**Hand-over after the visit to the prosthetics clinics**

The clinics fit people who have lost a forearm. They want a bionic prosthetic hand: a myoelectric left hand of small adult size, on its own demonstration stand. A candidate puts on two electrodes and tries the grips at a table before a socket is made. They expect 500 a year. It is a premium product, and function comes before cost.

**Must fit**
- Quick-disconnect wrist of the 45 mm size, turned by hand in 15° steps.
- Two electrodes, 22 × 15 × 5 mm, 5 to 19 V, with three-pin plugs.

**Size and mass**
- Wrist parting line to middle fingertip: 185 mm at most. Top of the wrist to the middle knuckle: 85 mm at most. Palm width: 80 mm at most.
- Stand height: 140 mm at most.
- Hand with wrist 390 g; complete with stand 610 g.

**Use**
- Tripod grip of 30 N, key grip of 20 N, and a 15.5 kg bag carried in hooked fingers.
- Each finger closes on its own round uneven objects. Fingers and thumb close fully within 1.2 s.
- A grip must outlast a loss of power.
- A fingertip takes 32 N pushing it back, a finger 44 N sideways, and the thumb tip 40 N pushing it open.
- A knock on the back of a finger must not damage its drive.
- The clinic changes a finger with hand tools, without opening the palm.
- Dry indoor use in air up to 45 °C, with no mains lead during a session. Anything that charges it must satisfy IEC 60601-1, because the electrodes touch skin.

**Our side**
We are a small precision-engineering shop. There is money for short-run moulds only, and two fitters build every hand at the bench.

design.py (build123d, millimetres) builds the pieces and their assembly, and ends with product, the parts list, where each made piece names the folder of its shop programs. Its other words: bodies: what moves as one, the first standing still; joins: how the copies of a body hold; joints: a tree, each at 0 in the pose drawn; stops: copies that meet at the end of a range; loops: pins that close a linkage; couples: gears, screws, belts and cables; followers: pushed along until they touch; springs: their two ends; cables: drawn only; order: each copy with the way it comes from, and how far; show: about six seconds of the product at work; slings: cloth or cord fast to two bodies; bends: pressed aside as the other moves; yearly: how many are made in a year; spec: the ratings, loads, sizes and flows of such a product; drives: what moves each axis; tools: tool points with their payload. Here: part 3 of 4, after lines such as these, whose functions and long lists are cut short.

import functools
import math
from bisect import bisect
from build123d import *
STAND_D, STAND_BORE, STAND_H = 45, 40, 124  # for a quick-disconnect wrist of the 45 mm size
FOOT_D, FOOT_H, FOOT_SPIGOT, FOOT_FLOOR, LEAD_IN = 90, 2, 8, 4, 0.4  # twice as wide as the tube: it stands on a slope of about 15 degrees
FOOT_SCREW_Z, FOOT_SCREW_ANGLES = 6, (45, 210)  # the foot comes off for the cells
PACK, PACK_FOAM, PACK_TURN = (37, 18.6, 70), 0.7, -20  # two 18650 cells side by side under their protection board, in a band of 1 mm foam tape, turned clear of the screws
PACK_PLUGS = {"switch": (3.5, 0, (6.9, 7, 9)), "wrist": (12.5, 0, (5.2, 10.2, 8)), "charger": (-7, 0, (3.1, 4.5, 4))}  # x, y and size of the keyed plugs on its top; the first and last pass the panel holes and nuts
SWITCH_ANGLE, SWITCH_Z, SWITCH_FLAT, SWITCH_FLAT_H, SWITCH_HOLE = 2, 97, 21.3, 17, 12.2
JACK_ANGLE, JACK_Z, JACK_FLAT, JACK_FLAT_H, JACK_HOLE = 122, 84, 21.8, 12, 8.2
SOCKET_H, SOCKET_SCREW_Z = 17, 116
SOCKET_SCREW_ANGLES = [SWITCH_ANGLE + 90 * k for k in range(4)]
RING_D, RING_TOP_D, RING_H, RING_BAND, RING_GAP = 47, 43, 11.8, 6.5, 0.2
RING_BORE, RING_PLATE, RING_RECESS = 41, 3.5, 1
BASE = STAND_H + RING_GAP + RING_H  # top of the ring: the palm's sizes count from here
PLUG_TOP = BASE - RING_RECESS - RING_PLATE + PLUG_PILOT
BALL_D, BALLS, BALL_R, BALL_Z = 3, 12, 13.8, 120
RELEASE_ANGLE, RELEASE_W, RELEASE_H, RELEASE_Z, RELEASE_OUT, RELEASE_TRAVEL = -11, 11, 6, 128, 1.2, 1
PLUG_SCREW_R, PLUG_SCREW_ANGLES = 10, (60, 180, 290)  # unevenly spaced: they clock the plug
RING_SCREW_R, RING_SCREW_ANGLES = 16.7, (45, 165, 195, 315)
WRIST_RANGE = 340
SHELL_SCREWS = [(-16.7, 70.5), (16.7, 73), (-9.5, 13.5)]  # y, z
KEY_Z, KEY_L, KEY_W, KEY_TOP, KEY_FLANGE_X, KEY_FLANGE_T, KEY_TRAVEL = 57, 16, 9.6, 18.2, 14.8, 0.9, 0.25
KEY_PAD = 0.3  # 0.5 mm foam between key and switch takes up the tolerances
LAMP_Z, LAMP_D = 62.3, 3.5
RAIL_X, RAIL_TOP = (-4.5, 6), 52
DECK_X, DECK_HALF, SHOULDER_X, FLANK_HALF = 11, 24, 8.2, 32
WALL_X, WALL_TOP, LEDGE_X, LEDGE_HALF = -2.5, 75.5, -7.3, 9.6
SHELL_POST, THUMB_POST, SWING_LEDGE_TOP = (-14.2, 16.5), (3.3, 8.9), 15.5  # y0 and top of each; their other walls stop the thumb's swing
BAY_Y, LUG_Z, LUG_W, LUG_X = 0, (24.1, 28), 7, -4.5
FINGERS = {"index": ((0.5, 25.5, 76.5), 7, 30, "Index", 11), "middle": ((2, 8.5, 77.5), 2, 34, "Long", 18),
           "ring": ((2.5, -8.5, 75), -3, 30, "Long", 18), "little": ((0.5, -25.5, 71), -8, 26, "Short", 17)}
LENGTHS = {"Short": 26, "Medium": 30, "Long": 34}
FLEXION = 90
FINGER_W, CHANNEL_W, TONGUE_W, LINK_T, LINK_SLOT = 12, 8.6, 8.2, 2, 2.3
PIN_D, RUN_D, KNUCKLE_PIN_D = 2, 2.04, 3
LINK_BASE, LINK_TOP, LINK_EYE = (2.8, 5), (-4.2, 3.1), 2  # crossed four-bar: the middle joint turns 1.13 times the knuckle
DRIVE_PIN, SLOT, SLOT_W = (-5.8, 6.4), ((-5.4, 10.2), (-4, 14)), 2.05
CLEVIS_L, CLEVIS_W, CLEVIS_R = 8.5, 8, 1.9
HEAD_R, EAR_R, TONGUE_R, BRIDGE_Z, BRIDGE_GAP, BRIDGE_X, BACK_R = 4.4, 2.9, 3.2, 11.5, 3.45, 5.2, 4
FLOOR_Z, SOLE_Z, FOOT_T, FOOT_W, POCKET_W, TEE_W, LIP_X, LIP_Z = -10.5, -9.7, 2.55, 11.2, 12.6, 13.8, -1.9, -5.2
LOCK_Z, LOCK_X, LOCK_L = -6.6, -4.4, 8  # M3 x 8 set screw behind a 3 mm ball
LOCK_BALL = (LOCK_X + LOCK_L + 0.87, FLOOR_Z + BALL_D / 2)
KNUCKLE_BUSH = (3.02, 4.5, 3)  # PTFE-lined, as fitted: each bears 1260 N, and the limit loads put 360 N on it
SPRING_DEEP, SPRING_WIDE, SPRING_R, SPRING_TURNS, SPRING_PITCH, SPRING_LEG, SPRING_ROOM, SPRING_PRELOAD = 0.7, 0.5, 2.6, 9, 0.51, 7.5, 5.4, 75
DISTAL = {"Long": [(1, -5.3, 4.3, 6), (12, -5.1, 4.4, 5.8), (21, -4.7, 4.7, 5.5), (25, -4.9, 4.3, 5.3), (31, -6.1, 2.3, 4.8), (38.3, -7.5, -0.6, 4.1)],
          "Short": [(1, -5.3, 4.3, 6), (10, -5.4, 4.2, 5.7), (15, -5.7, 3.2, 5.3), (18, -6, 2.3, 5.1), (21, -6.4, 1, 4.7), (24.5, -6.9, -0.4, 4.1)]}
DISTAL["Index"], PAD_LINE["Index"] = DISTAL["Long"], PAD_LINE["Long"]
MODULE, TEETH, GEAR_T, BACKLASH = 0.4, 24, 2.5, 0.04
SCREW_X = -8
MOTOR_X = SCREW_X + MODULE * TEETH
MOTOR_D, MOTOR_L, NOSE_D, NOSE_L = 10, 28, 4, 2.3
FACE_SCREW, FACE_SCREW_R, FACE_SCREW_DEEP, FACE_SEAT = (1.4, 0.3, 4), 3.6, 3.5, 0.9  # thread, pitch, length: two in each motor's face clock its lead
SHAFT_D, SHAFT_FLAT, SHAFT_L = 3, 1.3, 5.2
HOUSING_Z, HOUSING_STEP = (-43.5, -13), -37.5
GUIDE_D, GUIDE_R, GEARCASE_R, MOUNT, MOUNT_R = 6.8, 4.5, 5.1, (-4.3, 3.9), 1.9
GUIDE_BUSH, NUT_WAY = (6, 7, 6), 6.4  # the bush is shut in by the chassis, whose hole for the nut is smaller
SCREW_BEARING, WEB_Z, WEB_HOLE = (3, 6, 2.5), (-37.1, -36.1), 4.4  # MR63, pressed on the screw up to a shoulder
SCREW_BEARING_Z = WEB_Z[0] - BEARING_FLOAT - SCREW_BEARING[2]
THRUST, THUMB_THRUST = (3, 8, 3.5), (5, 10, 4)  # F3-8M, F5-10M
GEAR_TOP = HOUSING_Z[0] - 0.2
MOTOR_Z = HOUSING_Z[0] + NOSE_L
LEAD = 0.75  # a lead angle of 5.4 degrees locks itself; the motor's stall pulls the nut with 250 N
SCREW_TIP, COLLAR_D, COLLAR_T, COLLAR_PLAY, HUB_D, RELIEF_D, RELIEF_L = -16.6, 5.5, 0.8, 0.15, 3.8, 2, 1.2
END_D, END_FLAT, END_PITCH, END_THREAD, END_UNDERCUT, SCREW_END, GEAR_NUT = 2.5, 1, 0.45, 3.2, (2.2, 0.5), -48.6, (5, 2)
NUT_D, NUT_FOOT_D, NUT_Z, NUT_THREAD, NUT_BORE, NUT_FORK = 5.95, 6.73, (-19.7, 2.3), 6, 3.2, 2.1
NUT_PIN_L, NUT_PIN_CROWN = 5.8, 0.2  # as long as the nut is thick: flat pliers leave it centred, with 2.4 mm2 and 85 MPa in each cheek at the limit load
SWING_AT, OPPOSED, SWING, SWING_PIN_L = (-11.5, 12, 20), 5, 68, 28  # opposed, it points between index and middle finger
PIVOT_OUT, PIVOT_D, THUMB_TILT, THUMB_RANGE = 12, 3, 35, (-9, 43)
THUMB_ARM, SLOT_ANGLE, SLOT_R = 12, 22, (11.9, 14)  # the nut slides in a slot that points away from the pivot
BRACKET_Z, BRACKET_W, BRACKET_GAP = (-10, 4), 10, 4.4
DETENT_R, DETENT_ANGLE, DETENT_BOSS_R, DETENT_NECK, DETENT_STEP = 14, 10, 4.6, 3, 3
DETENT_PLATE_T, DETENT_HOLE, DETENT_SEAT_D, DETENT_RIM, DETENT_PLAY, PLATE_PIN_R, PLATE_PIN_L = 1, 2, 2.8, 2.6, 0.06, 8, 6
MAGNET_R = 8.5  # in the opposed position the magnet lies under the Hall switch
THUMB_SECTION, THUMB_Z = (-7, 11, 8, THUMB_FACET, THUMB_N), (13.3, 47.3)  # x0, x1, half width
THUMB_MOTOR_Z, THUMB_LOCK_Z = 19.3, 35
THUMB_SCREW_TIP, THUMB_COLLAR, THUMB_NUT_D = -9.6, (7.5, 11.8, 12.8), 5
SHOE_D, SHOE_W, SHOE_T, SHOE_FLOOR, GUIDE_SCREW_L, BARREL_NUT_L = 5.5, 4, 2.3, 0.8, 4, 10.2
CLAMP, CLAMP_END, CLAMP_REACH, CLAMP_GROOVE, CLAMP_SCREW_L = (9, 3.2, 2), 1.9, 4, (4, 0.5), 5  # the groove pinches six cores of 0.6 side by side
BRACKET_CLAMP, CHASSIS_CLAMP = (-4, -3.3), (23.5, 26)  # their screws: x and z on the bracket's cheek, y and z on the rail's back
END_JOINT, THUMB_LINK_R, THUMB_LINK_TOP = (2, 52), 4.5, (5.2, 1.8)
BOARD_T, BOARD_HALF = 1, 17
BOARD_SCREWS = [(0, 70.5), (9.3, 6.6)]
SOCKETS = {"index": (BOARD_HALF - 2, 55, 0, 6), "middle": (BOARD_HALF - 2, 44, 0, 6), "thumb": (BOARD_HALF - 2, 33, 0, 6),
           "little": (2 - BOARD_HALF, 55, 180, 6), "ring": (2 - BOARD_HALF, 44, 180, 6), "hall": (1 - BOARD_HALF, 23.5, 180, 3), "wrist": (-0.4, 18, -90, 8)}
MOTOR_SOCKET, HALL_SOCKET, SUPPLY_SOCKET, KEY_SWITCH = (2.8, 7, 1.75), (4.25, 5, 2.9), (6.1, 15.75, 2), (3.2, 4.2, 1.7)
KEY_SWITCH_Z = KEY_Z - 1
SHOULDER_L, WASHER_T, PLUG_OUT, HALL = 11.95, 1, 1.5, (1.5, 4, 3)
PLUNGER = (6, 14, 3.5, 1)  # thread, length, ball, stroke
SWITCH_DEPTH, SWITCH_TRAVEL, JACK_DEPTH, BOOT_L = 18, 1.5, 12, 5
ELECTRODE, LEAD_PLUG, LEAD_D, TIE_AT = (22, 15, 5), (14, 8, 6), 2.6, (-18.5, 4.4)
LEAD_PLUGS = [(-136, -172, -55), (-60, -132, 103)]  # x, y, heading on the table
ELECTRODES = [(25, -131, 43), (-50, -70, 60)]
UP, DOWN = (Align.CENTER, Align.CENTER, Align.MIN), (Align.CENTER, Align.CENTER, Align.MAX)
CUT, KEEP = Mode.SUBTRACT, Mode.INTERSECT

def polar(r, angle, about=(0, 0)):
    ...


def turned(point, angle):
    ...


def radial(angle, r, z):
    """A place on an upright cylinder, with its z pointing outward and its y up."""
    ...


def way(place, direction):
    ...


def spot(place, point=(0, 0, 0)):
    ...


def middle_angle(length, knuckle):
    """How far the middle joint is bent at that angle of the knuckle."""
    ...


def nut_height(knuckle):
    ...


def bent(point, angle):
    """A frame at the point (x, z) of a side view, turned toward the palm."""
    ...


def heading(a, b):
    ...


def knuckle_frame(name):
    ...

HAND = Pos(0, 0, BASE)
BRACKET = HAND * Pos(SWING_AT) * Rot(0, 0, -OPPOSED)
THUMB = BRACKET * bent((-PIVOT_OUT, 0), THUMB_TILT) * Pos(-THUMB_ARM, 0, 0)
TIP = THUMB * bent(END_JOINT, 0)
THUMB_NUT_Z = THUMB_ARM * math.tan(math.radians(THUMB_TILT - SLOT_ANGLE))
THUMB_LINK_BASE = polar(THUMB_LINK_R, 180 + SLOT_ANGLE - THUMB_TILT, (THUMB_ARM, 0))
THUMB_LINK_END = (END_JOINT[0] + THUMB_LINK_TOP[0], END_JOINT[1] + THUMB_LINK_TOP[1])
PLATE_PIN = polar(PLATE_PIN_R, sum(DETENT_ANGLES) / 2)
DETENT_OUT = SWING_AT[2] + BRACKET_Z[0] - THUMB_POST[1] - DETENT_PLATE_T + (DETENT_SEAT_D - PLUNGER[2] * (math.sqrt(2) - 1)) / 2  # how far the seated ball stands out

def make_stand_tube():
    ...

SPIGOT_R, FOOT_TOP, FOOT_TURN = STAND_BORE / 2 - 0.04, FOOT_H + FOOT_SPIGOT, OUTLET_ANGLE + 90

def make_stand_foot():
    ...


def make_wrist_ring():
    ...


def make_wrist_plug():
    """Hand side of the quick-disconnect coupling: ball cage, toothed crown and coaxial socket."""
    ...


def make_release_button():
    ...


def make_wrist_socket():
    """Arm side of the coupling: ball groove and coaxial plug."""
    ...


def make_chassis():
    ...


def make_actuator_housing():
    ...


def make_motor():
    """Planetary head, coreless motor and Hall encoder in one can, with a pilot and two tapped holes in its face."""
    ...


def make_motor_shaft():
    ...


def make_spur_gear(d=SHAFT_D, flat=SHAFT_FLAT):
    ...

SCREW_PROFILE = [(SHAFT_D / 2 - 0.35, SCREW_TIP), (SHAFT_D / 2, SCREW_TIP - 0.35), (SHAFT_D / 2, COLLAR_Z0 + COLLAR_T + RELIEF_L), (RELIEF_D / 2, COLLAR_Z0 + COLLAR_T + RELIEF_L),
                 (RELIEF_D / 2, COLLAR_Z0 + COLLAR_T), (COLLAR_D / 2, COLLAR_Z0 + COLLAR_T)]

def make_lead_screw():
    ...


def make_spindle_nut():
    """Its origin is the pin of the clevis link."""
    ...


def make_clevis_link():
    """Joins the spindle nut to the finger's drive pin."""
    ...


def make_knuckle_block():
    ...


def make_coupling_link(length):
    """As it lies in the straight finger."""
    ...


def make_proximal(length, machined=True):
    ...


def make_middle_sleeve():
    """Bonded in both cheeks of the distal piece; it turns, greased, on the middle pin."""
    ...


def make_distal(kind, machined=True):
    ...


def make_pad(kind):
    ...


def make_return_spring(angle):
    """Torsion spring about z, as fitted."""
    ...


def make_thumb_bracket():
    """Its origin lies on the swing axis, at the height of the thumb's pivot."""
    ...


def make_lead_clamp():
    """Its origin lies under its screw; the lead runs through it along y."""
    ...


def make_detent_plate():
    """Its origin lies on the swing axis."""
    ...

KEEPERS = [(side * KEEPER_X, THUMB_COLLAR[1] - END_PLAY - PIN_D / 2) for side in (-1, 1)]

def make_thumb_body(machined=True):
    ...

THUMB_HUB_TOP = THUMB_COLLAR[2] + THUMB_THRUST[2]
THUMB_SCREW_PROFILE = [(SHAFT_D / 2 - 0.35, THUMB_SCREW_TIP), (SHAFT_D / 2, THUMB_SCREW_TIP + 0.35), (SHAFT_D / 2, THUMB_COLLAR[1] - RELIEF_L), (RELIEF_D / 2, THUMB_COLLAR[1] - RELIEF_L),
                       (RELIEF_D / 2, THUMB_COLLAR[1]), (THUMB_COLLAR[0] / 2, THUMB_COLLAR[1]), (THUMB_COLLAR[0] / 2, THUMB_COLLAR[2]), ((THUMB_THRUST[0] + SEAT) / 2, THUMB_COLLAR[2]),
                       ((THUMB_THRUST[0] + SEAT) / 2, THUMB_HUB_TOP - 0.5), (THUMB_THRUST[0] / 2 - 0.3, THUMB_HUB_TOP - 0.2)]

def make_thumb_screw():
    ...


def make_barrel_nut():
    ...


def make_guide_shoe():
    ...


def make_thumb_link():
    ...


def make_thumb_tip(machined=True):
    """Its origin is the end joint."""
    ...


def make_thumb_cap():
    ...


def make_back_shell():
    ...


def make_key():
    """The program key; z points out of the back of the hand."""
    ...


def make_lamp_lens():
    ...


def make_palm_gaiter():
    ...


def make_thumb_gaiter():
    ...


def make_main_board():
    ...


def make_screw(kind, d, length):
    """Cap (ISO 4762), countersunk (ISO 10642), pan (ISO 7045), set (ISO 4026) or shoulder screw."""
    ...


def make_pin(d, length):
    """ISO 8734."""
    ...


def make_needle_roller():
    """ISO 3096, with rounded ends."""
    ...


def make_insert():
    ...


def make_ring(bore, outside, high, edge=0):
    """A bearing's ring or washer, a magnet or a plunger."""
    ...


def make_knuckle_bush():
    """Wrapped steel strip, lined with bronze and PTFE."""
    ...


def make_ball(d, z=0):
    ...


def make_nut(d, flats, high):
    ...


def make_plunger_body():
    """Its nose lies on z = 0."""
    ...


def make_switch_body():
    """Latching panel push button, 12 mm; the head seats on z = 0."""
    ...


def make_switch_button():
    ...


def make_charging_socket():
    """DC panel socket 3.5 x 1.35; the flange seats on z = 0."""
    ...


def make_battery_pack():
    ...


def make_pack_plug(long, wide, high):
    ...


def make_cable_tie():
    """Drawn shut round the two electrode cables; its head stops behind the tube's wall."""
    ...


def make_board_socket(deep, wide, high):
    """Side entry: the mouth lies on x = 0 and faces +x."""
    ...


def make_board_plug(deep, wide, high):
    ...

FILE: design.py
def make_key_switch():
    with BuildPart() as switch:
        Box(*KEY_SWITCH, align=UP)
        with Locations((0, 0, 1 - KEY_TRAVEL)):
            Cylinder(1.03, 2, align=UP, mode=CUT)
    return switch.part


def make_hall_switch():
    with BuildPart() as switch:
        Box(*HALL, align=(Align.MIN, Align.CENTER, Align.MIN))
        chamfer(switch.edges().filter_by(Axis.Z).group_by(Axis.X)[-1], 0.7)
    return switch.part


def make_electrode():
    with BuildPart() as case:
        with BuildSketch():
            RectangleRounded(*ELECTRODE[:2], 2)
        extrude(amount=ELECTRODE[2])
        fillet(case.edges().group_by(Axis.Z)[-1], 1)
        with Locations((0, 0, ELECTRODE[2])):
            with GridLocations(ELECTRODE[0] * 0.3, 0, 3, 1):
                Box(3.5, ELECTRODE[1] - 5, 0.5, align=UP)  # contacts
    return case.part


def make_lead_plug():
    long, wide, high = LEAD_PLUG
    with BuildPart() as plug:
        Box(long, wide, high - 1, align=UP)
        with Locations((long / 4, 0, 0)):
            Box(long / 2, wide + 1, high - 0.6, align=UP)
        with Locations((0, 0, high - 1)):
            Box(long * 0.6, 3, 1, align=UP)  # latch
    return plug.part


# ================================================================ where everything stands
NAMES = list(FINGERS)
SIZES = {length: size for size, length in LENGTHS.items()}
KNUCKLE, PROXIMAL, END, LINK, NUT, CLEVIS, MOTOR, ROTOR, SCREW, MIDDLE = ({} for _ in range(10))
for name, (_, _, length, _, angle) in FINGERS.items():
    MIDDLE[name] = middle_angle(length, angle)
    KNUCKLE[name] = HAND * knuckle_frame(name)
    PROXIMAL[name] = KNUCKLE[name] * bent((0, 0), angle)
    END[name] = PROXIMAL[name] * bent((0, length), MIDDLE[name])
    top = spot(KNUCKLE[name].inverse() * END[name] * bent(LINK_TOP, 0))[::2]
    LINK[name] = KNUCKLE[name] * bent(LINK_BASE, heading(LINK_BASE, top) - heading(LINK_BASE, (LINK_TOP[0], length + LINK_TOP[1]))) * Pos(-LINK_BASE[0], 0, -LINK_BASE[1])
    NUT[name] = KNUCKLE[name] * Pos(SCREW_X, 0, nut_height(angle))
    CLEVIS[name] = NUT[name] * bent((0, 0), heading((SCREW_X, nut_height(angle)), turned(DRIVE_PIN, angle)))
    MOTOR[name] = KNUCKLE[name] * Pos(MOTOR_X, 0, MOTOR_Z)
    ROTOR[name] = MOTOR[name] * Rot(0, 0, 180 / TEETH)
    SCREW[name] = KNUCKLE[name] * Pos(SCREW_X, 0, 0)
ALONG_Y, UPSIDE_DOWN = Rot(90, 0, 0), Rot(180, 0, 0)
FOOT = Rot(0, 0, FOOT_TURN)
BATTERY = FOOT * Pos(0, 0, FOOT_FLOOR) * Rot(0, 0, PACK_TURN)
PLUGGED = {name: BATTERY * Pos(x, y, PACK[2]) for name, (x, y, _) in PACK_PLUGS.items()}
SWITCH, JACK = radial(SWITCH_ANGLE, SWITCH_FLAT, SWITCH_Z), radial(JACK_ANGLE, JACK_FLAT, JACK_Z)
BOARD = HAND * Plane.YZ.offset(DECK_X).location
KEY = BOARD * Pos(0, KEY_Z, KEY_FLANGE_X - DECK_X)
KEY_SEAT = BOARD * Pos(0, KEY_SWITCH_Z, BOARD_T)
MOUTH = {name: BOARD * Pos(x, y, BOARD_T) * Rot(0, 0, angle) for name, (x, y, angle, _) in SOCKETS.items()}
LEADS = [name for name in SOCKETS if SOCKETS[name][3] == 6]
DETENT, DETENT_PLATE = BRACKET * Pos(*polar(DETENT_R, DETENT_ANGLE), BRACKET_Z[0]) * UPSIDE_DOWN, HAND * Pos(*SWING_AT[:2], THUMB_POST[1])
SENSOR = HAND * Pos(LUG_X, SWING_AT[1], LUG_Z[0] + 0.2 + HALL[0]) * Rot(0, 90, 0)
THUMB_MOTOR, THUMB_NUT = THUMB * Pos(0, 0, THUMB_MOTOR_Z), THUMB * Pos(0, 0, THUMB_NUT_Z)
CLAMPS = [BRACKET * Plane((BRACKET_CLAMP[0], BRACKET_W / 2, BRACKET_CLAMP[1]), x_dir=(0, 0, 1), z_dir=(0, 1, 0)).location,
          HAND * Plane((RAIL_X[1], *CHASSIS_CLAMP), x_dir=(0, -1, 0), z_dir=(1, 0, 0)).location]
MOTOR_PLATES = [*(place * Pos(0, 0, -NOSE_L) for place in MOTOR.values()), THUMB * Pos(0, 0, THUMB_HUB_TOP)]
LOCKS = [Pos(x, y, 0) * Rot(0, 0, angle) for x, y, angle in LEAD_PLUGS]
SENSORS = [Pos(x, y, 0) * Rot(0, 0, angle) for x, y, angle in ELECTRODES]

def crosswise(length):
    """Lays a pin along y, about its middle."""
    return Pos(0, length / 2, 0) * ALONG_Y


def race(bearing):
    """The diameter at which a bearing's rings meet."""
    return bearing[0] + 0.325 * (bearing[1] - bearing[0])


if __name__ == "__main__":
    long_distal, long_pad, medium_proximal, medium_link = make_distal("Long"), make_pad("Long"), make_proximal(LENGTHS["Medium"]), make_coupling_link(LENGTHS["Medium"])
    housing, motor, shaft, gear, lead_screw, spindle_nut = make_actuator_housing(), make_motor(), make_motor_shaft(), make_spur_gear(), make_lead_screw(), make_spindle_nut()
    block, clevis, spring, ball = make_knuckle_block(), make_clevis_link(), make_return_spring(round(MIDDLE["middle"])), make_ball(BALL_D)
    knuckle_bush, sleeve, face_screw = make_knuckle_bush(), make_middle_sleeve(), make_screw("pan", FACE_SCREW[0], FACE_SCREW[2])
    screw_inner, screw_outer = make_ring(SCREW_BEARING[0], race(SCREW_BEARING), SCREW_BEARING[2]), make_ring(race(SCREW_BEARING) + 0.1, *SCREW_BEARING[1:], 0.1)
    thrust_shaft, thrust_housing = make_ring(THRUST[0], THRUST[1] - 0.2, WASHER_T), make_ring(THRUST[0] + 0.2, THRUST[1], THRUST[2] - WASHER_T)
    short_pin, long_pin, knuckle_pin, nut_pin, thumb_pin = make_pin(PIN_D, 8), make_pin(PIN_D, FINGER_W), make_pin(KNUCKLE_PIN_D, FINGER_W), make_needle_roller(), make_pin(PIN_D, BRACKET_W)
    small_screw, plug_screw, ring_screw, lock_screw = make_screw("countersunk", 2, 6), make_screw("countersunk", 2.5, 8), make_screw("cap", 2.5, 8), make_screw("set", 3, LOCK_L)
    shell_screw, board_screw, gear_nut, insert = make_screw("cap", 2, 16), make_screw("pan", 2, 5), make_nut(END_D, *GEAR_NUT), make_insert()
    foot_screw, guide_screw, wide_pin = make_screw("countersunk", 2, 8), make_screw("cap", 1.6, GUIDE_SCREW_L), make_pin(PIN_D, 14)
    screw_gear, guide_bush, guide_shoe = make_spur_gear(END_D, END_FLAT), make_ring(*GUIDE_BUSH, 0.1), make_guide_shoe()
    lead_clamp, clamp_screw = make_lead_clamp(), make_screw("pan", 1.6, CLAMP_SCREW_L)
    motor_socket, motor_plug, electrode, lead_plug = make_board_socket(*MOTOR_SOCKET), make_board_plug(*MOTOR_SOCKET), make_electrode(), make_lead_plug()
    assembly = Compound(children=[
        Pos(0, 0, 0) * make_stand_tube(),  # Stand tube-1
        FOOT * make_stand_foot(),  # Stand foot-1
        BATTERY * make_battery_pack(),  # Battery pack-1
        PLUGGED["switch"] * make_pack_plug(*PACK_PLUGS["switch"][2]),  # Switch plug-1
        PLUGGED["wrist"] * make_pack_plug(*PACK_PLUGS["wrist"][2]),  # Battery plug-1
        PLUGGED["charger"] * make_pack_plug(*PACK_PLUGS["charger"][2]),  # Charging plug-1
        *[radial(a, STAND_D / 2 - 0.16, FOOT_SCREW_Z) * foot_screw for a in FOOT_SCREW_ANGLES],  # Foot screw
        FOOT * Pos(0, *TIE_AT) * make_cable_tie(),  # Cable tie-1
        SWITCH * make_switch_body(),  # Power switch-1
        SWITCH * make_switch_button(),  # Power button-1
        SWITCH * Pos(0, 0, math.sqrt(STAND_BORE ** 2 - 14 ** 2) / 2 - SWITCH_FLAT - 3) * Rot(0, 0, 30) * make_nut(12, 14, 3),  # Switch nut-1
        JACK * make_charging_socket(),  # Charging socket-1
        JACK * Pos(0, 0, math.sqrt(STAND_BORE ** 2 - 10 ** 2) / 2 - JACK_FLAT - 2) * Rot(0, 0, 30) * make_nut(8, 10, 2),  # Socket nut-1
        Pos(0, 0, STAND_H) * make_wrist_socket(),  # Wrist socket-1
        *[radial(a, STAND_D / 2 - 0.16, SOCKET_SCREW_Z) * small_screw for a in SOCKET_SCREW_ANGLES],  # Socket screw
        *[place * lead_plug for place in LOCKS],  # Lead plug
        *[place * electrode for place in SENSORS],  # Electrode
        Pos(0, 0, PLUG_TOP) * make_wrist_plug(),  # Wrist plug-1
        *[radial(360 * k / BALLS, BALL_R, BALL_Z) * ball for k in range(BALLS)],  # Coupling ball
        radial(RELEASE_ANGLE, RING_D / 2 + RELEASE_OUT, RELEASE_Z) * make_release_button(),  # Release button-1
        Pos(0, 0, BASE - RING_H) * make_wrist_ring(),  # Wrist ring-1
        *[Pos(*polar(PLUG_SCREW_R, a), BASE - RING_RECESS - 0.1) * plug_screw for a in PLUG_SCREW_ANGLES],  # Plug screw
        *[Pos(*polar(RING_SCREW_R, a), BASE - RING_RECESS - RING_PLATE) * UPSIDE_DOWN * ring_screw for a in RING_SCREW_ANGLES],  # Ring screw
        HAND * make_chassis(),  # Chassis-1
        *[KNUCKLE[f] * housing for f in NAMES],  # Actuator housing
        *[KNUCKLE[f] * Pos(MOUNT[0], side * MOUNT[1], FLOOR_Z - 0.06) * small_screw for f in NAMES for side in (-1, 1)],  # Actuator screw
        *[place * motor for place in (*MOTOR.values(), THUMB_MOTOR)],  # Motor
        *[place * shaft for place in (*ROTOR.values(), THUMB_MOTOR)],  # Motor shaft
        *[place * Pos(0, side * FACE_SCREW_R, FACE_SEAT) * UPSIDE_DOWN * face_screw for place in MOTOR_PLATES for side in (-1, 1)],  # Motor screw
        *[ROTOR[f] * Pos(0, 0, GEAR_TOP - GEAR_T - MOTOR_Z) * gear for f in NAMES],  # Spur gear
        *[SCREW[f] * Pos(0, 0, GEAR_TOP - GEAR_T) * screw_gear for f in NAMES],  # Screw gear
        *[SCREW[f] * lead_screw for f in NAMES],  # Lead screw
        *[SCREW[f] * Pos(0, 0, SCREW_BEARING_Z) * screw_inner for f in NAMES],  # Screw bearing inner
        *[SCREW[f] * Pos(0, 0, SCREW_BEARING_Z) * screw_outer for f in NAMES],  # Screw bearing outer
        *[SCREW[f] * Pos(0, 0, GEAR_TOP) * thrust_shaft for f in NAMES],  # Thrust washer
        *[SCREW[f] * Pos(0, 0, GEAR_TOP + WASHER_T) * thrust_housing for f in NAMES],  # Thrust bearing
        *[SCREW[f] * Pos(0, 0, GEAR_TOP - GEAR_T - GEAR_NUT[1]) * gear_nut for f in NAMES],  # Gear nut
        *[NUT[f] * spindle_nut for f in NAMES],  # Spindle nut
        *[SCREW[f] * Pos(0, 0, HOUSING_Z[1] - GUIDE_BUSH[2]) * guide_bush for f in NAMES],  # Guide bush
        *[NUT[f] * crosswise(NUT_PIN_L) * nut_pin for f in NAMES],  # Nut pin
        *[CLEVIS[f] * clevis for f in NAMES],  # Clevis link
        *[CLEVIS[f] * Pos(0, 0, CLEVIS_L) * crosswise(FINGER_W) * long_pin for f in NAMES],  # Drive pin
        *[KNUCKLE[f] * block for f in NAMES],  # Knuckle block
        *[KNUCKLE[f] * Pos(LOCK_BALL[0], 0, LOCK_BALL[1]) * ball for f in NAMES],  # Lock ball
        *[KNUCKLE[f] * bent((LOCK_X, LOCK_Z), 90) * lock_screw for f in NAMES],  # Lock screw
        *[KNUCKLE[f] * Pos(0, y, 0) * Rot(-90, 0, 0) * knuckle_bush for f in NAMES for y in (TONGUE_W / 2 - KNUCKLE_BUSH[2], -TONGUE_W / 2)],  # Knuckle bush
        *[PROXIMAL[f] * crosswise(FINGER_W) * knuckle_pin for f in NAMES],  # Knuckle pin
        *[place * crosswise(8) * short_pin for place in (*(KNUCKLE[f] * bent(LINK_BASE, 0) for f in NAMES), *(END[f] * bent(LINK_TOP, 0) for f in NAMES))],  # Link pin
        *[END[f] * crosswise(FINGER_W) * long_pin for f in NAMES],  # Middle pin
        *[END[f] * crosswise(TONGUE_W) * sleeve for f in NAMES],  # Middle sleeve
        *[PROXIMAL[f] * medium_proximal for f in ("index", "ring")],  # Medium proximal
        PROXIMAL["middle"] * make_proximal(LENGTHS["Long"]),  # Long proximal-1
        PROXIMAL["little"] * make_proximal(LENGTHS["Short"]),  # Short proximal-1
        *[LINK[f] * medium_link for f in ("index", "ring")],  # Medium link
        LINK["middle"] * make_coupling_link(LENGTHS["Long"]),  # Long link-1
        LINK["little"] * make_coupling_link(LENGTHS["Short"]),  # Short link-1
        END["index"] * make_distal("Index"),  # Index distal-1
        *[END[f] * long_distal for f in ("middle", "ring")],  # Long distal
        END["little"] * make_distal("Short"),  # Short distal-1
        END["index"] * make_pad("Index"),  # Index pad-1
        *[END[f] * long_pad for f in ("middle", "ring")],  # Long pad
        END["little"] * make_pad("Short"),  # Short pad-1
        PROXIMAL["index"] * Pos(0, 0, FINGERS["index"][2]) * ALONG_Y * make_return_spring(round(MIDDLE["index"])),  # Index spring-1
        *[PROXIMAL[f] * Pos(0, 0, FINGERS[f][2]) * ALONG_Y * spring for f in NAMES[1:]],  # Return spring
        BRACKET * make_thumb_bracket(),  # Thumb bracket-1
        HAND * Pos(*SWING_AT[:2], -0.5) * make_pin(PIVOT_D, SWING_PIN_L),  # Swing pin-1
        DETENT_PLATE * make_detent_plate(),  # Detent plate-1
        DETENT_PLATE * Pos(*PLATE_PIN, DETENT_PLATE_T - PLATE_PIN_L) * make_pin(PIN_D, PLATE_PIN_L),  # Plate pin-1
        DETENT * make_plunger_body(),  # Detent body-1
        DETENT * make_ball(PLUNGER[2], DETENT_OUT - PLUNGER[2] / 2),  # Detent ball-1
        BRACKET * Pos(*polar(MAGNET_R, DETENT_ANGLE), BRACKET_Z[1] - 1.1) * make_ring(0, 3, 1, 0.15),  # Magnet-1
        SENSOR * make_hall_switch(),  # Hall switch-1
        *[place * lead_clamp for place in CLAMPS],  # Lead clamp
        *[place * Pos(0, 0, CLAMP[2]) * clamp_screw for place in CLAMPS],  # Clamp screw
        THUMB * make_thumb_body(),  # Thumb body-1
        THUMB * Pos(THUMB_ARM, 0, 0) * crosswise(14) * make_pin(PIVOT_D, 14),  # Thumb pivot pin-1
        THUMB * Pos(0, -MOTOR_D / 2 - 3, THUMB_LOCK_Z) * ALONG_Y * make_screw("set", 2, 3),  # Motor lock screw-1
        THUMB * make_thumb_screw(),  # Thumb screw-1
        THUMB * Pos(0, 0, THUMB_COLLAR[2]) * make_ring(THUMB_THRUST[0], THUMB_THRUST[1] - 0.2, WASHER_T),  # Thumb thrust washer-1
        THUMB * Pos(0, 0, THUMB_COLLAR[2] + WASHER_T) * make_ring(THUMB_THRUST[0] + 0.2, THUMB_THRUST[1], THUMB_THRUST[2] - WASHER_T),  # Thumb thrust bearing-1
        THUMB_NUT * make_barrel_nut(),  # Barrel nut-1
        *[THUMB_NUT * Rot(90 * side, 0, 0) * Pos(0, 0, BARREL_NUT_L / 2) * guide_shoe for side in (-1, 1)],  # Guide shoe
        *[THUMB_NUT * Rot(90 * side, 0, 0) * Pos(0, 0, BARREL_NUT_L / 2 + SHOE_FLOOR) * guide_screw for side in (-1, 1)],  # Guide screw
        *[THUMB * bent(point, 0) * crosswise(14) * wide_pin for point in KEEPERS],  # Keeper pin
        THUMB * make_thumb_link(),  # Thumb link-1
        *[THUMB * bent(point, 0) * crosswise(BRACKET_W) * thumb_pin for point in (THUMB_LINK_BASE, THUMB_LINK_END)],  # Thumb link pin
        TIP * make_thumb_tip(),  # Thumb tip-1
        TIP * make_thumb_cap(),  # Thumb cap-1
        TIP * Pos(0, 1.3 - THUMB_SECTION[2], 0) * ALONG_Y * make_screw("shoulder", 2.5, SHOULDER_L + 2.5),  # Thumb end screw-1
        THUMB * make_thumb_gaiter(),  # Thumb gaiter-1
        BOARD * make_main_board(),  # Main board-1
        *[BOARD * Pos(x, y, BOARD_T) * board_screw for x, y in BOARD_SCREWS],  # Board screw
        *[MOUTH[name] * motor_socket for name in LEADS],  # Motor socket
        *[MOUTH[name] * motor_plug for name in LEADS],  # Motor plug
        MOUTH["hall"] * make_board_socket(*HALL_SOCKET),  # Hall socket-1
        MOUTH["hall"] * make_board_plug(*HALL_SOCKET),  # Hall plug-1
        MOUTH["wrist"] * make_board_socket(*SUPPLY_SOCKET),  # Supply socket-1
        MOUTH["wrist"] * make_board_plug(*SUPPLY_SOCKET),  # Supply plug-1
        KEY_SEAT * make_key_switch(),  # Key switch-1
        KEY_SEAT * Pos(0, 0, 1) * make_ring(0, 2, KEY_FLANGE_X - KEY_PAD - DECK_X - BOARD_T - 1),  # Key plunger-1
        KEY * Pos(0, KEY_SWITCH_Z - KEY_Z, -KEY_PAD) * make_ring(0, 3, KEY_PAD),  # Key pad-1
        KEY * make_key(),  # Program key-1
        KEY * Pos(0, LAMP_Z - KEY_Z, 0) * make_lamp_lens(),  # Lamp lens-1
        HAND * make_back_shell(),  # Back shell-1
        *[BOARD * Pos(y, z, 0) * UPSIDE_DOWN * insert for y, z in SHELL_SCREWS],  # Shell insert
        *[BOARD * Pos(y, z, WALL_X - DECK_X) * UPSIDE_DOWN * shell_screw for y, z in SHELL_SCREWS],  # Shell screw
        HAND * make_palm_gaiter(),  # Palm gaiter-1
    ])


# ================================================================ the product
def made(name, material, finish, **more):
    return {name: {"folder": name.lower().replace(" ", "_"), "material": material, "finish": finish, **more}}


def bought(what, material, finish, grams, **more):
    return {"bought": what, "material": material, "finish": finish, "grams": grams, **more}


def thread(male, d, pitch, start, end):
    return {"male": male, "d": d, "pitch": pitch, "from": list(start), "to": list(end)}


def copies(name, count, first=1):
    return [f"{name}-{k}" for k in range(first, first + count)]


def joint(name, kind, on, moves, place, axis=(0, -1, 0), **more):
    return {"name": name, "type": kind, "on": on, "moves": moves, "at": spot(place), "axis": way(place, axis), **more}


def put(what, place, direction, travel, **more):
    return {"put": [what] if isinstance(what, str) else what, "from": way(place, direction), "travel": travel, **more}


def cable(d, finish, *legs):
    """Each leg is a body, a frame and points in that frame."""
    points = [(body, Vector(spot(place, p))) for body, place, *some in legs for p in some]
    ways = [((points[min(k + 1, len(points) - 1)][1] - p).normalized() if k + 1 < len(points) else Vector()) + ((p - points[k - 1][1]).normalized() if k else Vector()) for k, (_, p) in enumerate(points)]
    return {"d": d, "finish": finish, "through": [[body, tuple(p), tuple(w.normalized())] for (body, p), w in zip(points, ways)]}


X, Y, Z, MINUS_X, MINUS_Y, MINUS_Z, WORLD = (1, 0, 0), (0, 1, 0), (0, 0, 1), (-1, 0, 0), (0, -1, 0), (0, 0, -1), Pos(0, 0, 0)
SATIN, GREY_GREEN, WHITE, STEEL, HARD_STEEL = "#b5a78c metal", "#59604a rubber", "white plastic", "stainless steel 304", "stainless spring steel 301"
GEARMOTOR = "coreless DC motor 10 mm with planetary gearbox 25:1 and Hall encoder, 7.4 V, 5.2 ohms, 960 rpm, 0.089 N m at stall"
COUPLING, POWER_SWITCH = "quick-disconnect wrist unit with ball detent and coaxial socket", "panel push button 12 mm, latching, flush, 10 A, with a twin lead 150 long"
CHARGER, TACT = "two-pole charging socket for a 3.5 mm barrel plug, M8 neck, 12 V 1 A, with a twin lead 120 long", "tactile switch 4.2 x 3.2 x 2.5, surface mount, 4 N"
DETENT_UNIT = "ball plunger M6 x 14, slot, steel, heavy spring, 19 to 28 N"
PACK_UNIT = "lithium-ion pack 2S 18650, 7.4 V 2200 mAh, 10 A, with protection circuit, fuse, thermistor, three keyed sockets and foam tape round its foot"
pieces = {
    **made("Stand tube", "acetal (POM)", WHITE), **made("Stand foot", "acetal (POM)", WHITE), **made("Wrist ring", "aluminium 6061-T6", SATIN),
    **made("Chassis", "aluminium 7075-T6", SATIN), **made("Actuator housing", "aluminium 6061-T6", "aluminium"), **made("Spur gear", "brass C360", "brass"), **made("Screw gear", "brass C360", "brass"),
    **made("Lead screw", "stainless steel 303", "stainless steel", threads=[thread(True, SHAFT_D, LEAD, (0, 0, SCREW_TIP), (0, 0, SCREW_PROFILE[2][1])), thread(True, END_D, END_PITCH, (0, 0, SCREW_END), (0, 0, SCREW_END + END_THREAD))]),
    **made("Spindle nut", "phosphor bronze", "bronze", threads=[thread(False, SHAFT_D, LEAD, (0, 0, NUT_Z[0]), (0, 0, NUT_Z[0] + NUT_THREAD))]),
    **made("Clevis link", "brass C360", "brass"), **made("Knuckle block", "aluminium 7075-T6", SATIN), **made("Middle sleeve", "phosphor bronze", "bronze"),
    **{k: v for size in LENGTHS for k, v in {**made(f"{size} proximal", "stainless steel 316", SATIN), **made(f"{size} link", HARD_STEEL, "stainless steel")}.items()},
    **{k: v for kind in DISTAL for k, v in {**made(f"{kind} distal", "aluminium A356", SATIN), **made(f"{kind} pad", "silicone", GREY_GREEN)}.items()},
    **made("Index spring", HARD_STEEL, "stainless steel", flexible=True), **made("Return spring", HARD_STEEL, "stainless steel", flexible=True),
    **made("Thumb bracket", "aluminium 7075-T6", SATIN), **made("Thumb body", "aluminium A356", SATIN), **made("Thumb tip", "aluminium A356", SATIN), **made("Detent plate", "stainless steel 420", "stainless steel"),
    **made("Thumb screw", "stainless steel 303", "stainless steel", threads=[thread(True, SHAFT_D, LEAD, (0, 0, THUMB_SCREW_TIP), (0, 0, THUMB_SCREW_PROFILE[2][1]))]),
    **made("Barrel nut", "phosphor bronze", "bronze", threads=[thread(False, SHAFT_D, LEAD, (0, 0, -THUMB_NUT_D / 2), (0, 0, THUMB_NUT_D / 2))]),
    **made("Guide shoe", "phosphor bronze", "bronze"), **made("Lead clamp", "acetal (POM)", "black plastic"),
    **made("Thumb link", STEEL, "stainless steel"), **made("Thumb cap", "silicone", GREY_GREEN), **made("Thumb gaiter", "silicone", GREY_GREEN), **made("Palm gaiter", "silicone", GREY_GREEN),
    **made("Back shell", "PC-ABS", WHITE), **made("Program key", "PC-ABS", "#33382f plastic"), **made("Main board", "FR4", "green plastic"),
    "Battery pack": bought(PACK_UNIT, "lithium-ion cells", "blue plastic", 100), "Switch plug": bought("Molex Micro-Fit 3.0 plug, 2 poles, 8.5 A", "PA6", "black plastic", 0.6),
    "Battery plug": bought("XT30 plug, 2 poles, 15 A", "PA6", "yellow plastic", 0.9), "Charging plug": bought("JST ZH plug, 2 poles, 1 A", "PA6", WHITE, 0.05),
    "Power switch": bought(POWER_SWITCH, STEEL, "blackened steel", 5, threads=[thread(True, 12, 0.75, (0, 0, 0), (0, 0, -12))]),
    "Power button": bought(POWER_SWITCH, STEEL, "chrome", 0.8),
    "Switch nut": bought(POWER_SWITCH, "nickel brass", "nickel", 1.1, threads=[thread(False, 12, 0.75, (0, 0, 0), (0, 0, 3))]),
    "Charging socket": bought(CHARGER, "PA6-GF30", "black plastic", 1, threads=[thread(True, 8, 0.75, (0, 0, 0), (0, 0, -JACK_DEPTH))]),
    "Socket nut": bought(CHARGER, "nickel brass", "nickel", 0.6, threads=[thread(False, 8, 0.75, (0, 0, 0), (0, 0, 2))]),
    "Wrist socket": bought("quick-disconnect wrist insert, arm side, 45 mm size, with coaxial plug and a twin battery lead 150 long", "aluminium 7075-T6", "aluminium", 38,
                           threads=[thread(False, 2, 0.4, *[(*polar(STAND_BORE / 2 - deep, a), SOCKET_SCREW_Z - STAND_H) for deep in (0, 4.6)]) for a in SOCKET_SCREW_ANGLES]),
    "Wrist plug": bought(COUPLING, "aluminium 7075-T6", "stainless steel", 46, threads=[thread(False, 2.5, 0.45, *[(*polar(PLUG_SCREW_R, a), z) for z in (0, -6)]) for a in PLUG_SCREW_ANGLES]),
    "Coupling ball": bought(COUPLING, "bearing steel 100Cr6", "chrome", 0.11), "Release button": bought(COUPLING, STEEL, "chrome", 2.5),
    "Electrode": bought("myoelectric electrode with amplifier and titanium contacts, 5 to 19 V, 50 Hz", "ABS", WHITE, 4.5),
    "Lead plug": bought("wire-to-wire connector, 3 poles, latching, 3 A", "PA6", WHITE, 0.8),
    "Motor": bought(GEARMOTOR, STEEL, "nickel", 11, threads=[thread(False, *FACE_SCREW[:2], *[(0, side * FACE_SCREW_R, z) for z in (0, FACE_SCREW_DEEP)]) for side in (-1, 1)]),
    "Motor shaft": bought(GEARMOTOR, "stainless steel 420", "stainless steel", 0.5),
    "Motor screw": bought("precision pan head screw M1.4 x 4, head 2.5 x 0.8", STEEL, "stainless steel", 0.06, threads=[thread(True, *FACE_SCREW[:2], (0, 0, 0), (0, 0, -FACE_SCREW[2]))]),
    "Knuckle bush": bought("wrapped composite bush 3 x 4.5 x 3", "mild steel strip with sintered bronze and PTFE lining", "tin-plated steel", 0.2),
    "Guide bush": bought("polymer plain bush 6 x 7 x 6, 80 MPa", "PA6-GF30", "grey plastic", 0.09),
    "Nut pin": bought("needle roller pin 2 x 5.8, stainless, rounded ends, ISO 3096", "hardened steel", "stainless steel", 0.14),
    "Knuckle pin": bought("hardened dowel pin 3 h6 x 12, stainless, ground", "hardened steel", "stainless steel", 0.65),
    "Screw bearing inner": bought("ball bearing MR63, 3 x 6 x 2.5, shielded", "bearing steel 100Cr6", "steel", 0.1), "Screw bearing outer": bought("ball bearing MR63, 3 x 6 x 2.5, shielded", "bearing steel 100Cr6", "steel", 0.2),
    "Thrust washer": bought("thrust ball bearing F3-8M, 3 x 8 x 3.5", "bearing steel 100Cr6", "steel", 0.3), "Thrust bearing": bought("thrust ball bearing F3-8M, 3 x 8 x 3.5", "bearing steel 100Cr6", "steel", 0.5),
    "Thumb thrust washer": bought("thrust ball bearing F5-10M, 5 x 10 x 4", "bearing steel 100Cr6", "steel", 0.4), "Thumb thrust bearing": bought("thrust ball bearing F5-10M, 5 x 10 x 4", "bearing steel 100Cr6", "steel", 0.8),
    "Detent body": bought(DETENT_UNIT, "mild steel", "blackened steel", 1.9, threads=[thread(True, PLUNGER[0], 1, (0, 0, -PLUNGER[1]), (0, 0, 0))]), "Detent ball": bought(DETENT_UNIT, "hardened steel", "hardened steel", 0.18),
    "Thumb end screw": bought("shoulder screw 3 x 12, M2.5, low head", STEEL, "stainless steel", 0.9, threads=[thread(True, 2.5, 0.45, (0, 0, -SHOULDER_L), (0, 0, -SHOULDER_L - 2.5))]),
    "Hall switch": bought("unipolar Hall switch TO-92S, 3.3 V, on at 18 mT, off at 12 mT", "epoxy", "black plastic", 0.1), "Lamp lens": bought("ribbed press-in light pipe 3.5 x 3.5", "PC", "#19c864 plastic", 0.04),
    "Key pad": bought("self-adhesive foam pad 3 x 0.5", "PU foam", "black rubber", 0.001), "Cable tie": bought("nylon tie, 2.5 wide, drawn shut round two leads", "PA6", "black plastic", 0.08),
    "Key switch": bought(TACT, "PA6", "black plastic", 0.05), "Key plunger": bought(TACT, "PA6", "black plastic", 0.01),
    **{f"Motor {part}": bought(f"Hirose DF52 {part}, 6 poles, 2.5 A on the two motor poles", "PA6", WHITE, 0.06) for part in ("socket", "plug")},
    **{f"Hall {part}": bought(f"JST SH {part}, 3 poles, 1 A a pole", "PA6", WHITE, 0.06) for part in ("socket", "plug")},
    **{f"Supply {part}": bought(f"Molex Pico-Lock 1.5 {part}, 8 poles, 3 A a pole", "PA6", "black plastic", 0.2) for part in ("socket", "plug")},
    **{name: bought(f"hardened dowel pin {d} m6 x {length}, stainless, ISO 8734", "hardened steel", "stainless steel", round(0.006 * d * d * length, 2)) for name, (d, length) in {
        "Drive pin": (2, 12), "Link pin": (2, 8), "Middle pin": (2, 12), "Swing pin": (3, 28), "Plate pin": (2, PLATE_PIN_L),
        "Thumb pivot pin": (3, 14), "Thumb link pin": (2, 10), "Keeper pin": (2, 14)}.items()},
    **{name: {"bought": what} for name, what in {
        "Socket screw": "ISO10642 M2x6", "Foot screw": "ISO10642 M2x8", "Plug screw": "ISO10642 M2.5x8", "Ring screw": "ISO4762 M2.5x8", "Actuator screw": "ISO10642 M2x6", "Gear nut": "ISO4032 M2.5",
        "Lock ball": "BALL 3", "Lock screw": "ISO4026 M3x8", "Magnet": "MAGNET 3x1", "Guide screw": "ISO4762 M1.6x4", "Clamp screw": "ISO7045 M1.6x5",
        "Motor lock screw": "ISO4026 M2x3", "Board screw": "ISO7045 M2x5", "Shell insert": "INSERT M2x3", "Shell screw": "ISO4762 M2x16"}.items()}}

bodies = {
    "stand": ["Stand tube-1"], "power button": ["Power button-1"],
    "palm": ["Chassis-1", "Wrist plug-1", *copies("Coupling ball", BALLS), "Wrist ring-1", *copies("Plug screw", 3), *copies("Ring screw", 4), "Swing pin-1", "Detent plate-1", "Plate pin-1", "Hall switch-1",
             "Lead clamp-2", "Clamp screw-2", "Main board-1", *copies("Board screw", 2), *copies("Motor socket", 5), *copies("Motor plug", 5), "Hall socket-1", "Hall plug-1", "Supply socket-1", "Supply plug-1", "Key switch-1",
             "Back shell-1", *copies("Shell insert", 3), *copies("Shell screw", 3), "Palm gaiter-1", *copies("Actuator screw", 8), *copies("Motor screw", 8), *copies("Knuckle bush", 8),
             *(c for name in ("Actuator housing", "Guide bush", "Motor", "Screw bearing outer", "Thrust bearing", "Knuckle block", "Lock ball", "Lock screw", "Link pin") for c in copies(name, 4))],
    "release button": ["Release button-1"], "key": ["Program key-1", "Lamp lens-1", "Key pad-1", "Key plunger-1"], "detent": ["Detent ball-1"],
    "thumb bracket": ["Thumb bracket-1", "Detent body-1", "Magnet-1", "Thumb link pin-1", "Lead clamp-1", "Clamp screw-1"],
    "thumb link": ["Thumb link-1"], "thumb nut": ["Barrel nut-1", *copies("Guide shoe", 2), *copies("Guide screw", 2)],
    "thumb": ["Thumb body-1", "Thumb pivot pin-1", *copies("Keeper pin", 2), "Motor-5", *copies("Motor screw", 2, 9), "Motor lock screw-1", "Thumb thrust bearing-1", "Thumb end screw-1", "Thumb gaiter-1"],
    "thumb screw": ["Thumb screw-1", "Motor shaft-5", "Thumb thrust washer-1"], "thumb tip": ["Thumb tip-1", "Thumb cap-1", "Thumb link pin-2"]}
# glue is primed silicone adhesive on pads and gaiters and retaining compound on gears, sleeves and the detent plate; screws, gear nuts and the plunger get threadlocker, which is not listed
joins = [["Battery pack-1", "Stand foot-1", "press"], *[[f"{name} plug-1", "Battery pack-1", "press"] for name in ("Switch", "Battery", "Charging")],
         ["Swing pin-1", "Chassis-1", "press"], ["Plate pin-1", "Chassis-1", "press"], ["Detent plate-1", "Chassis-1", "glue"], ["Hall switch-1", "Chassis-1", "glue"],
         ["Magnet-1", "Thumb bracket-1", "glue"], ["Thumb link pin-1", "Thumb bracket-1", "press"], ["Thumb link pin-2", "Thumb tip-1", "press"], ["Thumb pivot pin-1", "Thumb body-1", "press"],
         ["Thumb thrust bearing-1", "Thumb body-1", "press"], ["Thumb thrust washer-1", "Thumb screw-1", "press"], *[[c, "Thumb body-1", "press"] for c in copies("Keeper pin", 2)], ["Thumb cap-1", "Thumb tip-1", "glue"],
         ["Thumb gaiter-1", "Thumb body-1", "glue"], ["Thumb gaiter-1", "Palm gaiter-1", "glue"], ["Palm gaiter-1", "Chassis-1", "glue"], ["Lamp lens-1", "Program key-1", "press"], ["Key pad-1", "Program key-1", "glue"], ["Key switch-1", "Main board-1", "solder"],
         *[[c, "Back shell-1", "press"] for c in copies("Shell insert", 3)],
         *[j for c in (*copies("Motor socket", 5), "Hall socket-1", "Supply socket-1") for j in ([c, "Main board-1", "solder"], [c.replace("socket", "plug"), c, "press"])]]

joints = [joint("power", "slide", "stand", "power button", SWITCH, MINUS_Z, range=[0, SWITCH_TRAVEL]),
          joint("wrist", "hinge", "stand", "palm", HAND, Z, range=[-WRIST_RANGE / 2, WRIST_RANGE / 2], holds_by=["Coupling ball-1", "Wrist socket-1"]),
          joint("release", "slide", "palm", "release button", radial(RELEASE_ANGLE, RING_D / 2, RELEASE_Z), MINUS_Z, range=[0, RELEASE_TRAVEL]),
          joint("program key", "slide", "palm", "key", KEY, MINUS_Z, range=[0, KEY_TRAVEL]),  # the foam pad gives 0.2 first
          joint("thumb swing", "hinge", "palm", "thumb bracket", BRACKET, MINUS_Z, range=[0, SWING], holds_by=["Detent ball-1", "Detent plate-1"]),
          joint("detent", "slide", "thumb bracket", "detent", DETENT, MINUS_Z, range=[0, DETENT_OUT]),
          joint("thumb flexion", "hinge", "thumb bracket", "thumb", THUMB * Pos(THUMB_ARM, 0, 0), Y, range=list(THUMB_RANGE)),  # when opposed; when lateral it meets the index at 26 degrees
          joint("thumb end joint", "hinge", "thumb", "thumb tip", TIP, Y),
          joint("thumb link", "hinge", "thumb bracket", "thumb link", THUMB * bent(THUMB_LINK_BASE, 0), Y),
          joint("thumb nut", "slide", "thumb", "thumb nut", THUMB_NUT, Z, range=[THUMB_ARM * math.tan(math.radians(THUMB_TILT - SLOT_ANGLE - a)) - THUMB_NUT_Z for a in reversed(THUMB_RANGE)]),
          joint("thumb screw", "hinge", "thumb", "thumb screw", THUMB_MOTOR, Z)]
loops = [{"between": ["thumb link", "thumb tip"], "at": spot(TIP * bent(THUMB_LINK_TOP, 0)), "axis": way(THUMB, Y)},
         {"between": ["thumb bracket", "thumb nut"], "at": spot(THUMB_NUT), "axis": way(THUMB, Y), "type": "slot", "along": way(BRACKET * bent((0, 0), SLOT_ANGLE), MINUS_X)}]
couples = [{"follows": "thumb screw", "drive": "thumb nut", "ratio": -360 / LEAD, "between": ["Thumb screw-1", "Barrel nut-1"]}]
drives = [{"joint": "thumb flexion", "by": ["Motor-5", "Motor shaft-5"], "rated": 0.8, "peak": 2.7, "speed": 55}]
springs, actuators, fingers, mounting, pinning, tools = [], [], [], [], [], []
nuts_down_to = lambda z: {f"Spindle nut-{n}": way(KNUCKLE[f], (0, 0, z - NUT_Z[1] - nut_height(FINGERS[f][4]))) for n, f in enumerate(NAMES, 1)}
BAG_KG = 15.5  # hangs in the four hooked fingers; the lead screws lock themselves and hold it without current

for n, (f, (_, _, length, kind, angle)) in enumerate(FINGERS.items(), 1):
    second = 2 if f == "ring" else 1
    proximal, link, distal, pad = f"{SIZES[length]} proximal-{second}", f"{SIZES[length]} link-{second}", f"{kind} distal-{second}", f"{kind} pad-{second}"
    coil = "Index spring-1" if f == "index" else f"Return spring-{n - 1}"
    bushes = copies("Knuckle bush", 2, 2 * n - 1)
    c = lambda name, more=0: f"{name}-{n + more}"
    K, P, D = KNUCKLE[f], PROXIMAL[f], END[f]
    bodies.update({f"{f} proximal": [proximal, c("Knuckle pin"), c("Middle pin"), coil], f"{f} distal": [distal, pad, c("Middle sleeve"), c("Link pin", 4)], f"{f} link": [link],
                   f"{f} clevis": [c("Clevis link"), c("Drive pin")], f"{f} nut": [c("Spindle nut"), c("Nut pin")], f"{f} rotor": [c("Motor shaft"), c("Spur gear")],
                   f"{f} screw": [c("Lead screw"), c("Screw gear"), c("Screw bearing inner"), c("Thrust washer"), c("Gear nut")]})
    joins += [[a, b, "press"] for a, b in ((c("Knuckle pin"), proximal), (c("Middle pin"), proximal), *((bush, c("Knuckle block")) for bush in bushes),
                                           (c("Link pin"), c("Knuckle block")), (c("Link pin", 4), distal), (c("Drive pin"), c("Clevis link")), (c("Nut pin"), c("Spindle nut")),
                                           (c("Screw bearing inner"), c("Lead screw")), (c("Guide bush"), c("Actuator housing")),
                                           (c("Thrust bearing"), c("Actuator housing")))]
    joins += [[a, b, "glue"] for a, b in ((pad, distal), (c("Middle sleeve"), distal), (c("Spur gear"), c("Motor shaft")), (c("Screw gear"), c("Lead screw")))]
    stroke = [nut_height(a) - nut_height(angle) for a in (FLEXION, 0)]
    joints += [joint(f"{f} knuckle", "hinge", "palm", f"{f} proximal", K, range=[-angle, FLEXION - angle]), joint(f"{f} middle joint", "hinge", f"{f} proximal", f"{f} distal", D),
               joint(f"{f} link", "hinge", "palm", f"{f} link", K * bent(LINK_BASE, 0)), joint(f"{f} nut", "slide", "palm", f"{f} nut", NUT[f], Z, range=stroke),
               joint(f"{f} clevis", "hinge", f"{f} nut", f"{f} clevis", NUT[f]), joint(f"{f} screw", "hinge", "palm", f"{f} screw", SCREW[f] * Pos(0, 0, SCREW_BEARING_Z), Z),
               joint(f"{f} rotor", "hinge", "palm", f"{f} rotor", MOTOR[f], Z)]
    loops += [{"between": [f"{f} link", f"{f} distal"], "at": spot(D * bent(LINK_TOP, 0)), "axis": way(K, Y)}, {"between": [f"{f} proximal", f"{f} clevis"], "at": spot(P * bent(DRIVE_PIN, 0)), "axis": way(K, Y)}]
    couples += [{"follows": f"{f} screw", "drive": f"{f} nut", "ratio": -360 / LEAD, "between": [c("Lead screw"), c("Spindle nut")]},
                {"follows": f"{f} rotor", "drive": f"{f} screw", "ratio": -1, "between": [c("Spur gear"), c("Screw gear")]}]
    drives += [{"joint": f"{f} knuckle", "by": [c("Motor"), c("Motor shaft")], "rated": 0.55, "peak": 1.9, "speed": 88}]
    tools += [{"on": proximal, "at": spot(P, (-EAR_R, 0, length - 8)), "payload_kg": BAG_KG / len(FINGERS)}]
    wide = (SPRING_TURNS + MIDDLE[f] / 360) * SPRING_PITCH / 2
    springs += [{"copy": coil, "from": [f"{f} proximal", spot(P, (SPRING_R, wide, length - SPRING_LEG))], "to": [f"{f} distal", spot(D, (SPRING_R, -wide, SPRING_LEG))]}]
    actuators += [{"group": f"{f} actuator", "steps": [
        {"put": [c("Actuator housing")]}, put(c("Lead screw"), K, Z, 37), put([c("Screw bearing inner"), c("Screw bearing outer")], K, MINUS_Z, 13), put([c("Thrust bearing"), c("Thrust washer")], K, MINUS_Z, 10),
        put(c("Screw gear"), K, MINUS_Z, 7), put(c("Gear nut"), K, MINUS_Z, 5), put([c("Motor"), c("Motor shaft")], K, Z, 35), put(copies("Motor screw", 2, 2 * n - 1), K, MINUS_Z, 10), put(c("Spur gear"), K, MINUS_Z, 7),
        put(c("Spindle nut"), K, Z, 15), put(c("Guide bush"), K, Z, 22)]}]
    mounting += [put(copies("Actuator screw", 2, 2 * n - 1), K, Z, 30)]
    fingers += [{"group": f"{f} tip", "steps": [{"put": [distal]}, {"put": [pad], "path": [way(D, (0, 0, -14)), way(D, (-20, 0, 0))]}, put(coil, D, MINUS_Z, 15), put(c("Middle sleeve"), K, Y, 12)]},
                {"group": f"{f} finger", "steps": [
                    {"put": [c("Knuckle block")]}, put(bushes[0], K, Y, 6), put(bushes[1], K, MINUS_Y, 6), put(link, K, Z, 12), put(c("Link pin"), K, Y, 12),
                    put(proximal, P, X, 25), put(c("Knuckle pin"), K, Y, 14), put(f"@{f} tip", P, Z, 20), put(c("Middle pin"), K, Y, 14), put(c("Link pin", 4), K, Y, 14),
                    put(c("Lock ball"), K, MINUS_Z, 6), put(c("Lock screw"), K, MINUS_X, 18), put(c("Clevis link"), K, MINUS_X, 12), put(c("Drive pin"), K, MINUS_Y, 14)]}]
    pinning += [put(c("Nut pin"), K, MINUS_Y, 8)]

order = [
    *actuators, *fingers,
    {"group": "thumb base", "steps": [{"put": ["Thumb bracket-1"]}, put("Magnet-1", BRACKET, Z, 10), put(["Detent body-1", "Detent ball-1"], BRACKET, Z, 18),
                                      put("Barrel nut-1", BRACKET, Y, 16), put("Thumb link-1", THUMB, Z, 15), put("Thumb link pin-1", THUMB, Y, 16)]},
    # the thrust bearing comes apart: its shaft washer is pressed on while the screw's collar lies on a hollow anvil, and no press force passes its balls
    {"group": "thumb spindle", "steps": [{"put": ["Thumb screw-1"]}, put("Thumb thrust washer-1", THUMB, Z, 6)]},
    {"group": "thumb drive", "steps": [{"put": ["Thumb body-1"]}, put(["Motor-5", "Motor shaft-5"], THUMB, Z, 50), put(copies("Motor screw", 2, 9), THUMB, MINUS_Z, 35), put("Motor lock screw-1", THUMB, MINUS_Y, 6),
                                       put("Thumb thrust bearing-1", THUMB, MINUS_Z, 30), put("@thumb spindle", THUMB, MINUS_Z, 30), put(copies("Keeper pin", 2), THUMB, Y, 18)]},
    {"group": "thumb", "steps": [{"put": ["@thumb base"]}, put("@thumb drive", THUMB, Z, 70), put("Thumb pivot pin-1", THUMB, Y, 18),
                                 put("Guide shoe-1", THUMB, Y, 8), put("Guide screw-1", THUMB, Y, 8), put("Guide shoe-2", THUMB, MINUS_Y, 8), put("Guide screw-2", THUMB, MINUS_Y, 8),
                                 put("Thumb tip-1", THUMB, Z, 15), put("Thumb end screw-1", THUMB, MINUS_Y, 18),
                                 put("Thumb link pin-2", THUMB, Y, 16), put("Lead clamp-1", CLAMPS[0], Z, 8), put("Clamp screw-1", CLAMPS[0], Z, 10), put("Thumb cap-1", THUMB, Z, 14), put("Thumb gaiter-1", THUMB, Z, 90)]},
    {"group": "board", "steps": [{"put": ["Main board-1"]}, put([*copies("Motor socket", 5), "Hall socket-1", "Supply socket-1"], BOARD, Z, 8), put(["Key switch-1", "Key plunger-1"], BOARD, Z, 8)]},
    {"group": "cover", "steps": [{"put": ["Back shell-1"]}, put(copies("Shell insert", 3), BOARD, MINUS_Z, 15), put("Program key-1", BOARD, MINUS_Z, 20), put("Key pad-1", BOARD, MINUS_Z, 20), put("Lamp lens-1", BOARD, Z, 8)]},
    {"group": "wrist", "steps": [{"put": ["Wrist plug-1"]}, put("Wrist ring-1", WORLD, Z, 15), put(copies("Plug screw", 3), WORLD, Z, 12), put("Release button-1", radial(RELEASE_ANGLE, 0, 0), Z, 16),
                                 *[put(c, radial(360 * k / BALLS, 0, 0), Z, 15) for k, c in enumerate(copies("Coupling ball", BALLS))]]},
    {"group": "palm", "steps": [
        # the actuators lie in a nest with their nuts run right in, and the chassis is laid over them
        {"put": [f"@{f} actuator" for f in NAMES]}, put("Chassis-1", WORLD, MINUS_X, 40, aside=nuts_down_to(HOUSING_Z[1] - 0.1)), *mounting,
        {"put": ["Detent plate-1"], "path": [(0, 0, 2), (35, 0, 0)]}, put("Plate pin-1", WORLD, MINUS_Z, 12), put("Hall switch-1", WORLD, X, 25),
        # a finger slides on and off with its nut run in, which also opens the way to tighten its lock screw; only the nut pin is pressed on the hand, with pliers
        put([f"@{f} finger" for f in NAMES], WORLD, MINUS_X, 45, aside=nuts_down_to(FLOOR_Z)), *pinning,
        put("@board", WORLD, X, 20), put(copies("Board screw", 2), WORLD, X, 15), {"put": ["Palm gaiter-1"], "path": [(0, 0, -10), (-55, 0, 0)]}]},
    {"group": "hand", "steps": [
        {"put": ["@thumb"]}, put("@palm", WORLD, X, 35, aside={"Detent ball-1": (0, 0, DETENT_OUT)}), put("Swing pin-1", WORLD, MINUS_Z, 32), put("@wrist", WORLD, MINUS_Z, 10), put(copies("Ring screw", 4), WORLD, MINUS_Z, 30),
        # the thumb's and the wrist's leads have come in with their plugs on, and the back is still open
        {"put": ["Lead clamp-2"], "path": [(2, 1, 0), (20, 0, 0)]}, put("Clamp screw-2", CLAMPS[1], Z, 20),
        *[{"put": [c], "path": [way(MOUTH[name], (4.5, 0, 0)), (15, 0, 0)]} for c, name in zip((*copies("Motor plug", 5), "Hall plug-1", "Supply plug-1"), (*LEADS, "hall", "wrist"))],
        put("@cover", WORLD, X, 25), put(copies("Shell screw", 3), WORLD, MINUS_X, 40)]},
    {"group": "tube", "steps": [
        {"put": ["Stand tube-1"]}, put("Charging socket-1", JACK, Z, 22), {"put": ["Socket nut-1"], "path": [way(JACK, (0, 0, -16)), (0, 0, 55)]},
        put(["Power switch-1", "Power button-1"], SWITCH, Z, 28), {"put": ["Switch nut-1"], "path": [way(SWITCH, (0, 0, -22)), (0, 0, 40)]},
        put("Wrist socket-1", WORLD, Z, 22), *[put(c, radial(a, 0, 0), Z, 10) for c, a in zip(copies("Socket screw", 4), SOCKET_SCREW_ANGLES)]]},
    # the three leads now hang out of the tube, and are plugged into the pack before it goes in
    {"group": "supply", "steps": [{"put": ["Stand foot-1"]}, put("Battery pack-1", WORLD, Z, 12), put(["Switch plug-1", "Battery plug-1", "Charging plug-1"], WORLD, Z, 8), put("Cable tie-1", WORLD, Z, 85)]},
    {"group": "stand", "steps": [{"put": ["@tube"]}, put("@supply", WORLD, MINUS_Z, 85), *[put(c, radial(a, 0, 0), Z, 12) for c, a in zip(copies("Foot screw", 2), FOOT_SCREW_ANGLES)]]},
    {"put": ["@hand"]}, put("@stand", WORLD, MINUS_Z, 20, aside={c: way(radial(360 * k / BALLS, 0, 0), (0, 0, -1.1)) for k, c in enumerate(copies("Coupling ball", BALLS))}),
    put([*copies("Lead plug", 2), *copies("Electrode", 2)], WORLD, Z, 20)]

# Rails: 7.4 V from the pack, 8.4 V and 7.8 A at the most, through the power switch and the wrist's coaxial plug to the board's supply socket (three 3 A poles each way); 3.3 V, 0.15 A from the board's switching regulator.
# The charging socket leads through the pack's fuse and protection circuit to its cells. Its charger is a plug-in unit of its own and is left out: 8.4 V, 1 A, constant current and voltage,
# to IEC 60601-1 with two means of patient protection, which parts the electrodes from the mains.
# Each of the five motors (1.56 A at stall on a full pack) has an H-bridge with a shunt, and a flat six-core lead that also feeds and reads its Hall encoder; its plug bears 2.5 A.
# The controller writes each drive's Hall count to a ferroelectric memory as it moves, and reads it back at a start: nothing moves until the wearer says so, and a grip outlasts any break in the supply.
# Only when the wearer opens the hand fully does a nut run onto its open stop, at a third of that current; a stall within 1 mm of the stored datum renews it. The thumb is limited to a key force of 26 N.
# The thumb's Hall switch and the two electrodes go to inputs of the controller. The power switch cuts all drives; the lead screws then hold the grip.
RED, BLACK, GREY, PLUG_X = "red plastic", "black plastic", "#9a948c plastic", DECK_X + BOARD_T + 1.1
into = lambda name: ("palm", MOUTH[name], (PLUG_OUT + 2, 0, 0.9), (PLUG_OUT, 0, 0.9))
out_of = lambda name: ("palm", KNUCKLE[name], (MOTOR_X + MOTOR_D / 2, 0, MOTOR_Z + MOTOR_L - 1.5))
clamped = lambda body, place: (body, place, *[(CLAMP_REACH, side * CLAMP[1] / 2, 0.3) for side in ((-1, 1) if place == CLAMPS[0] else (1, -1))])
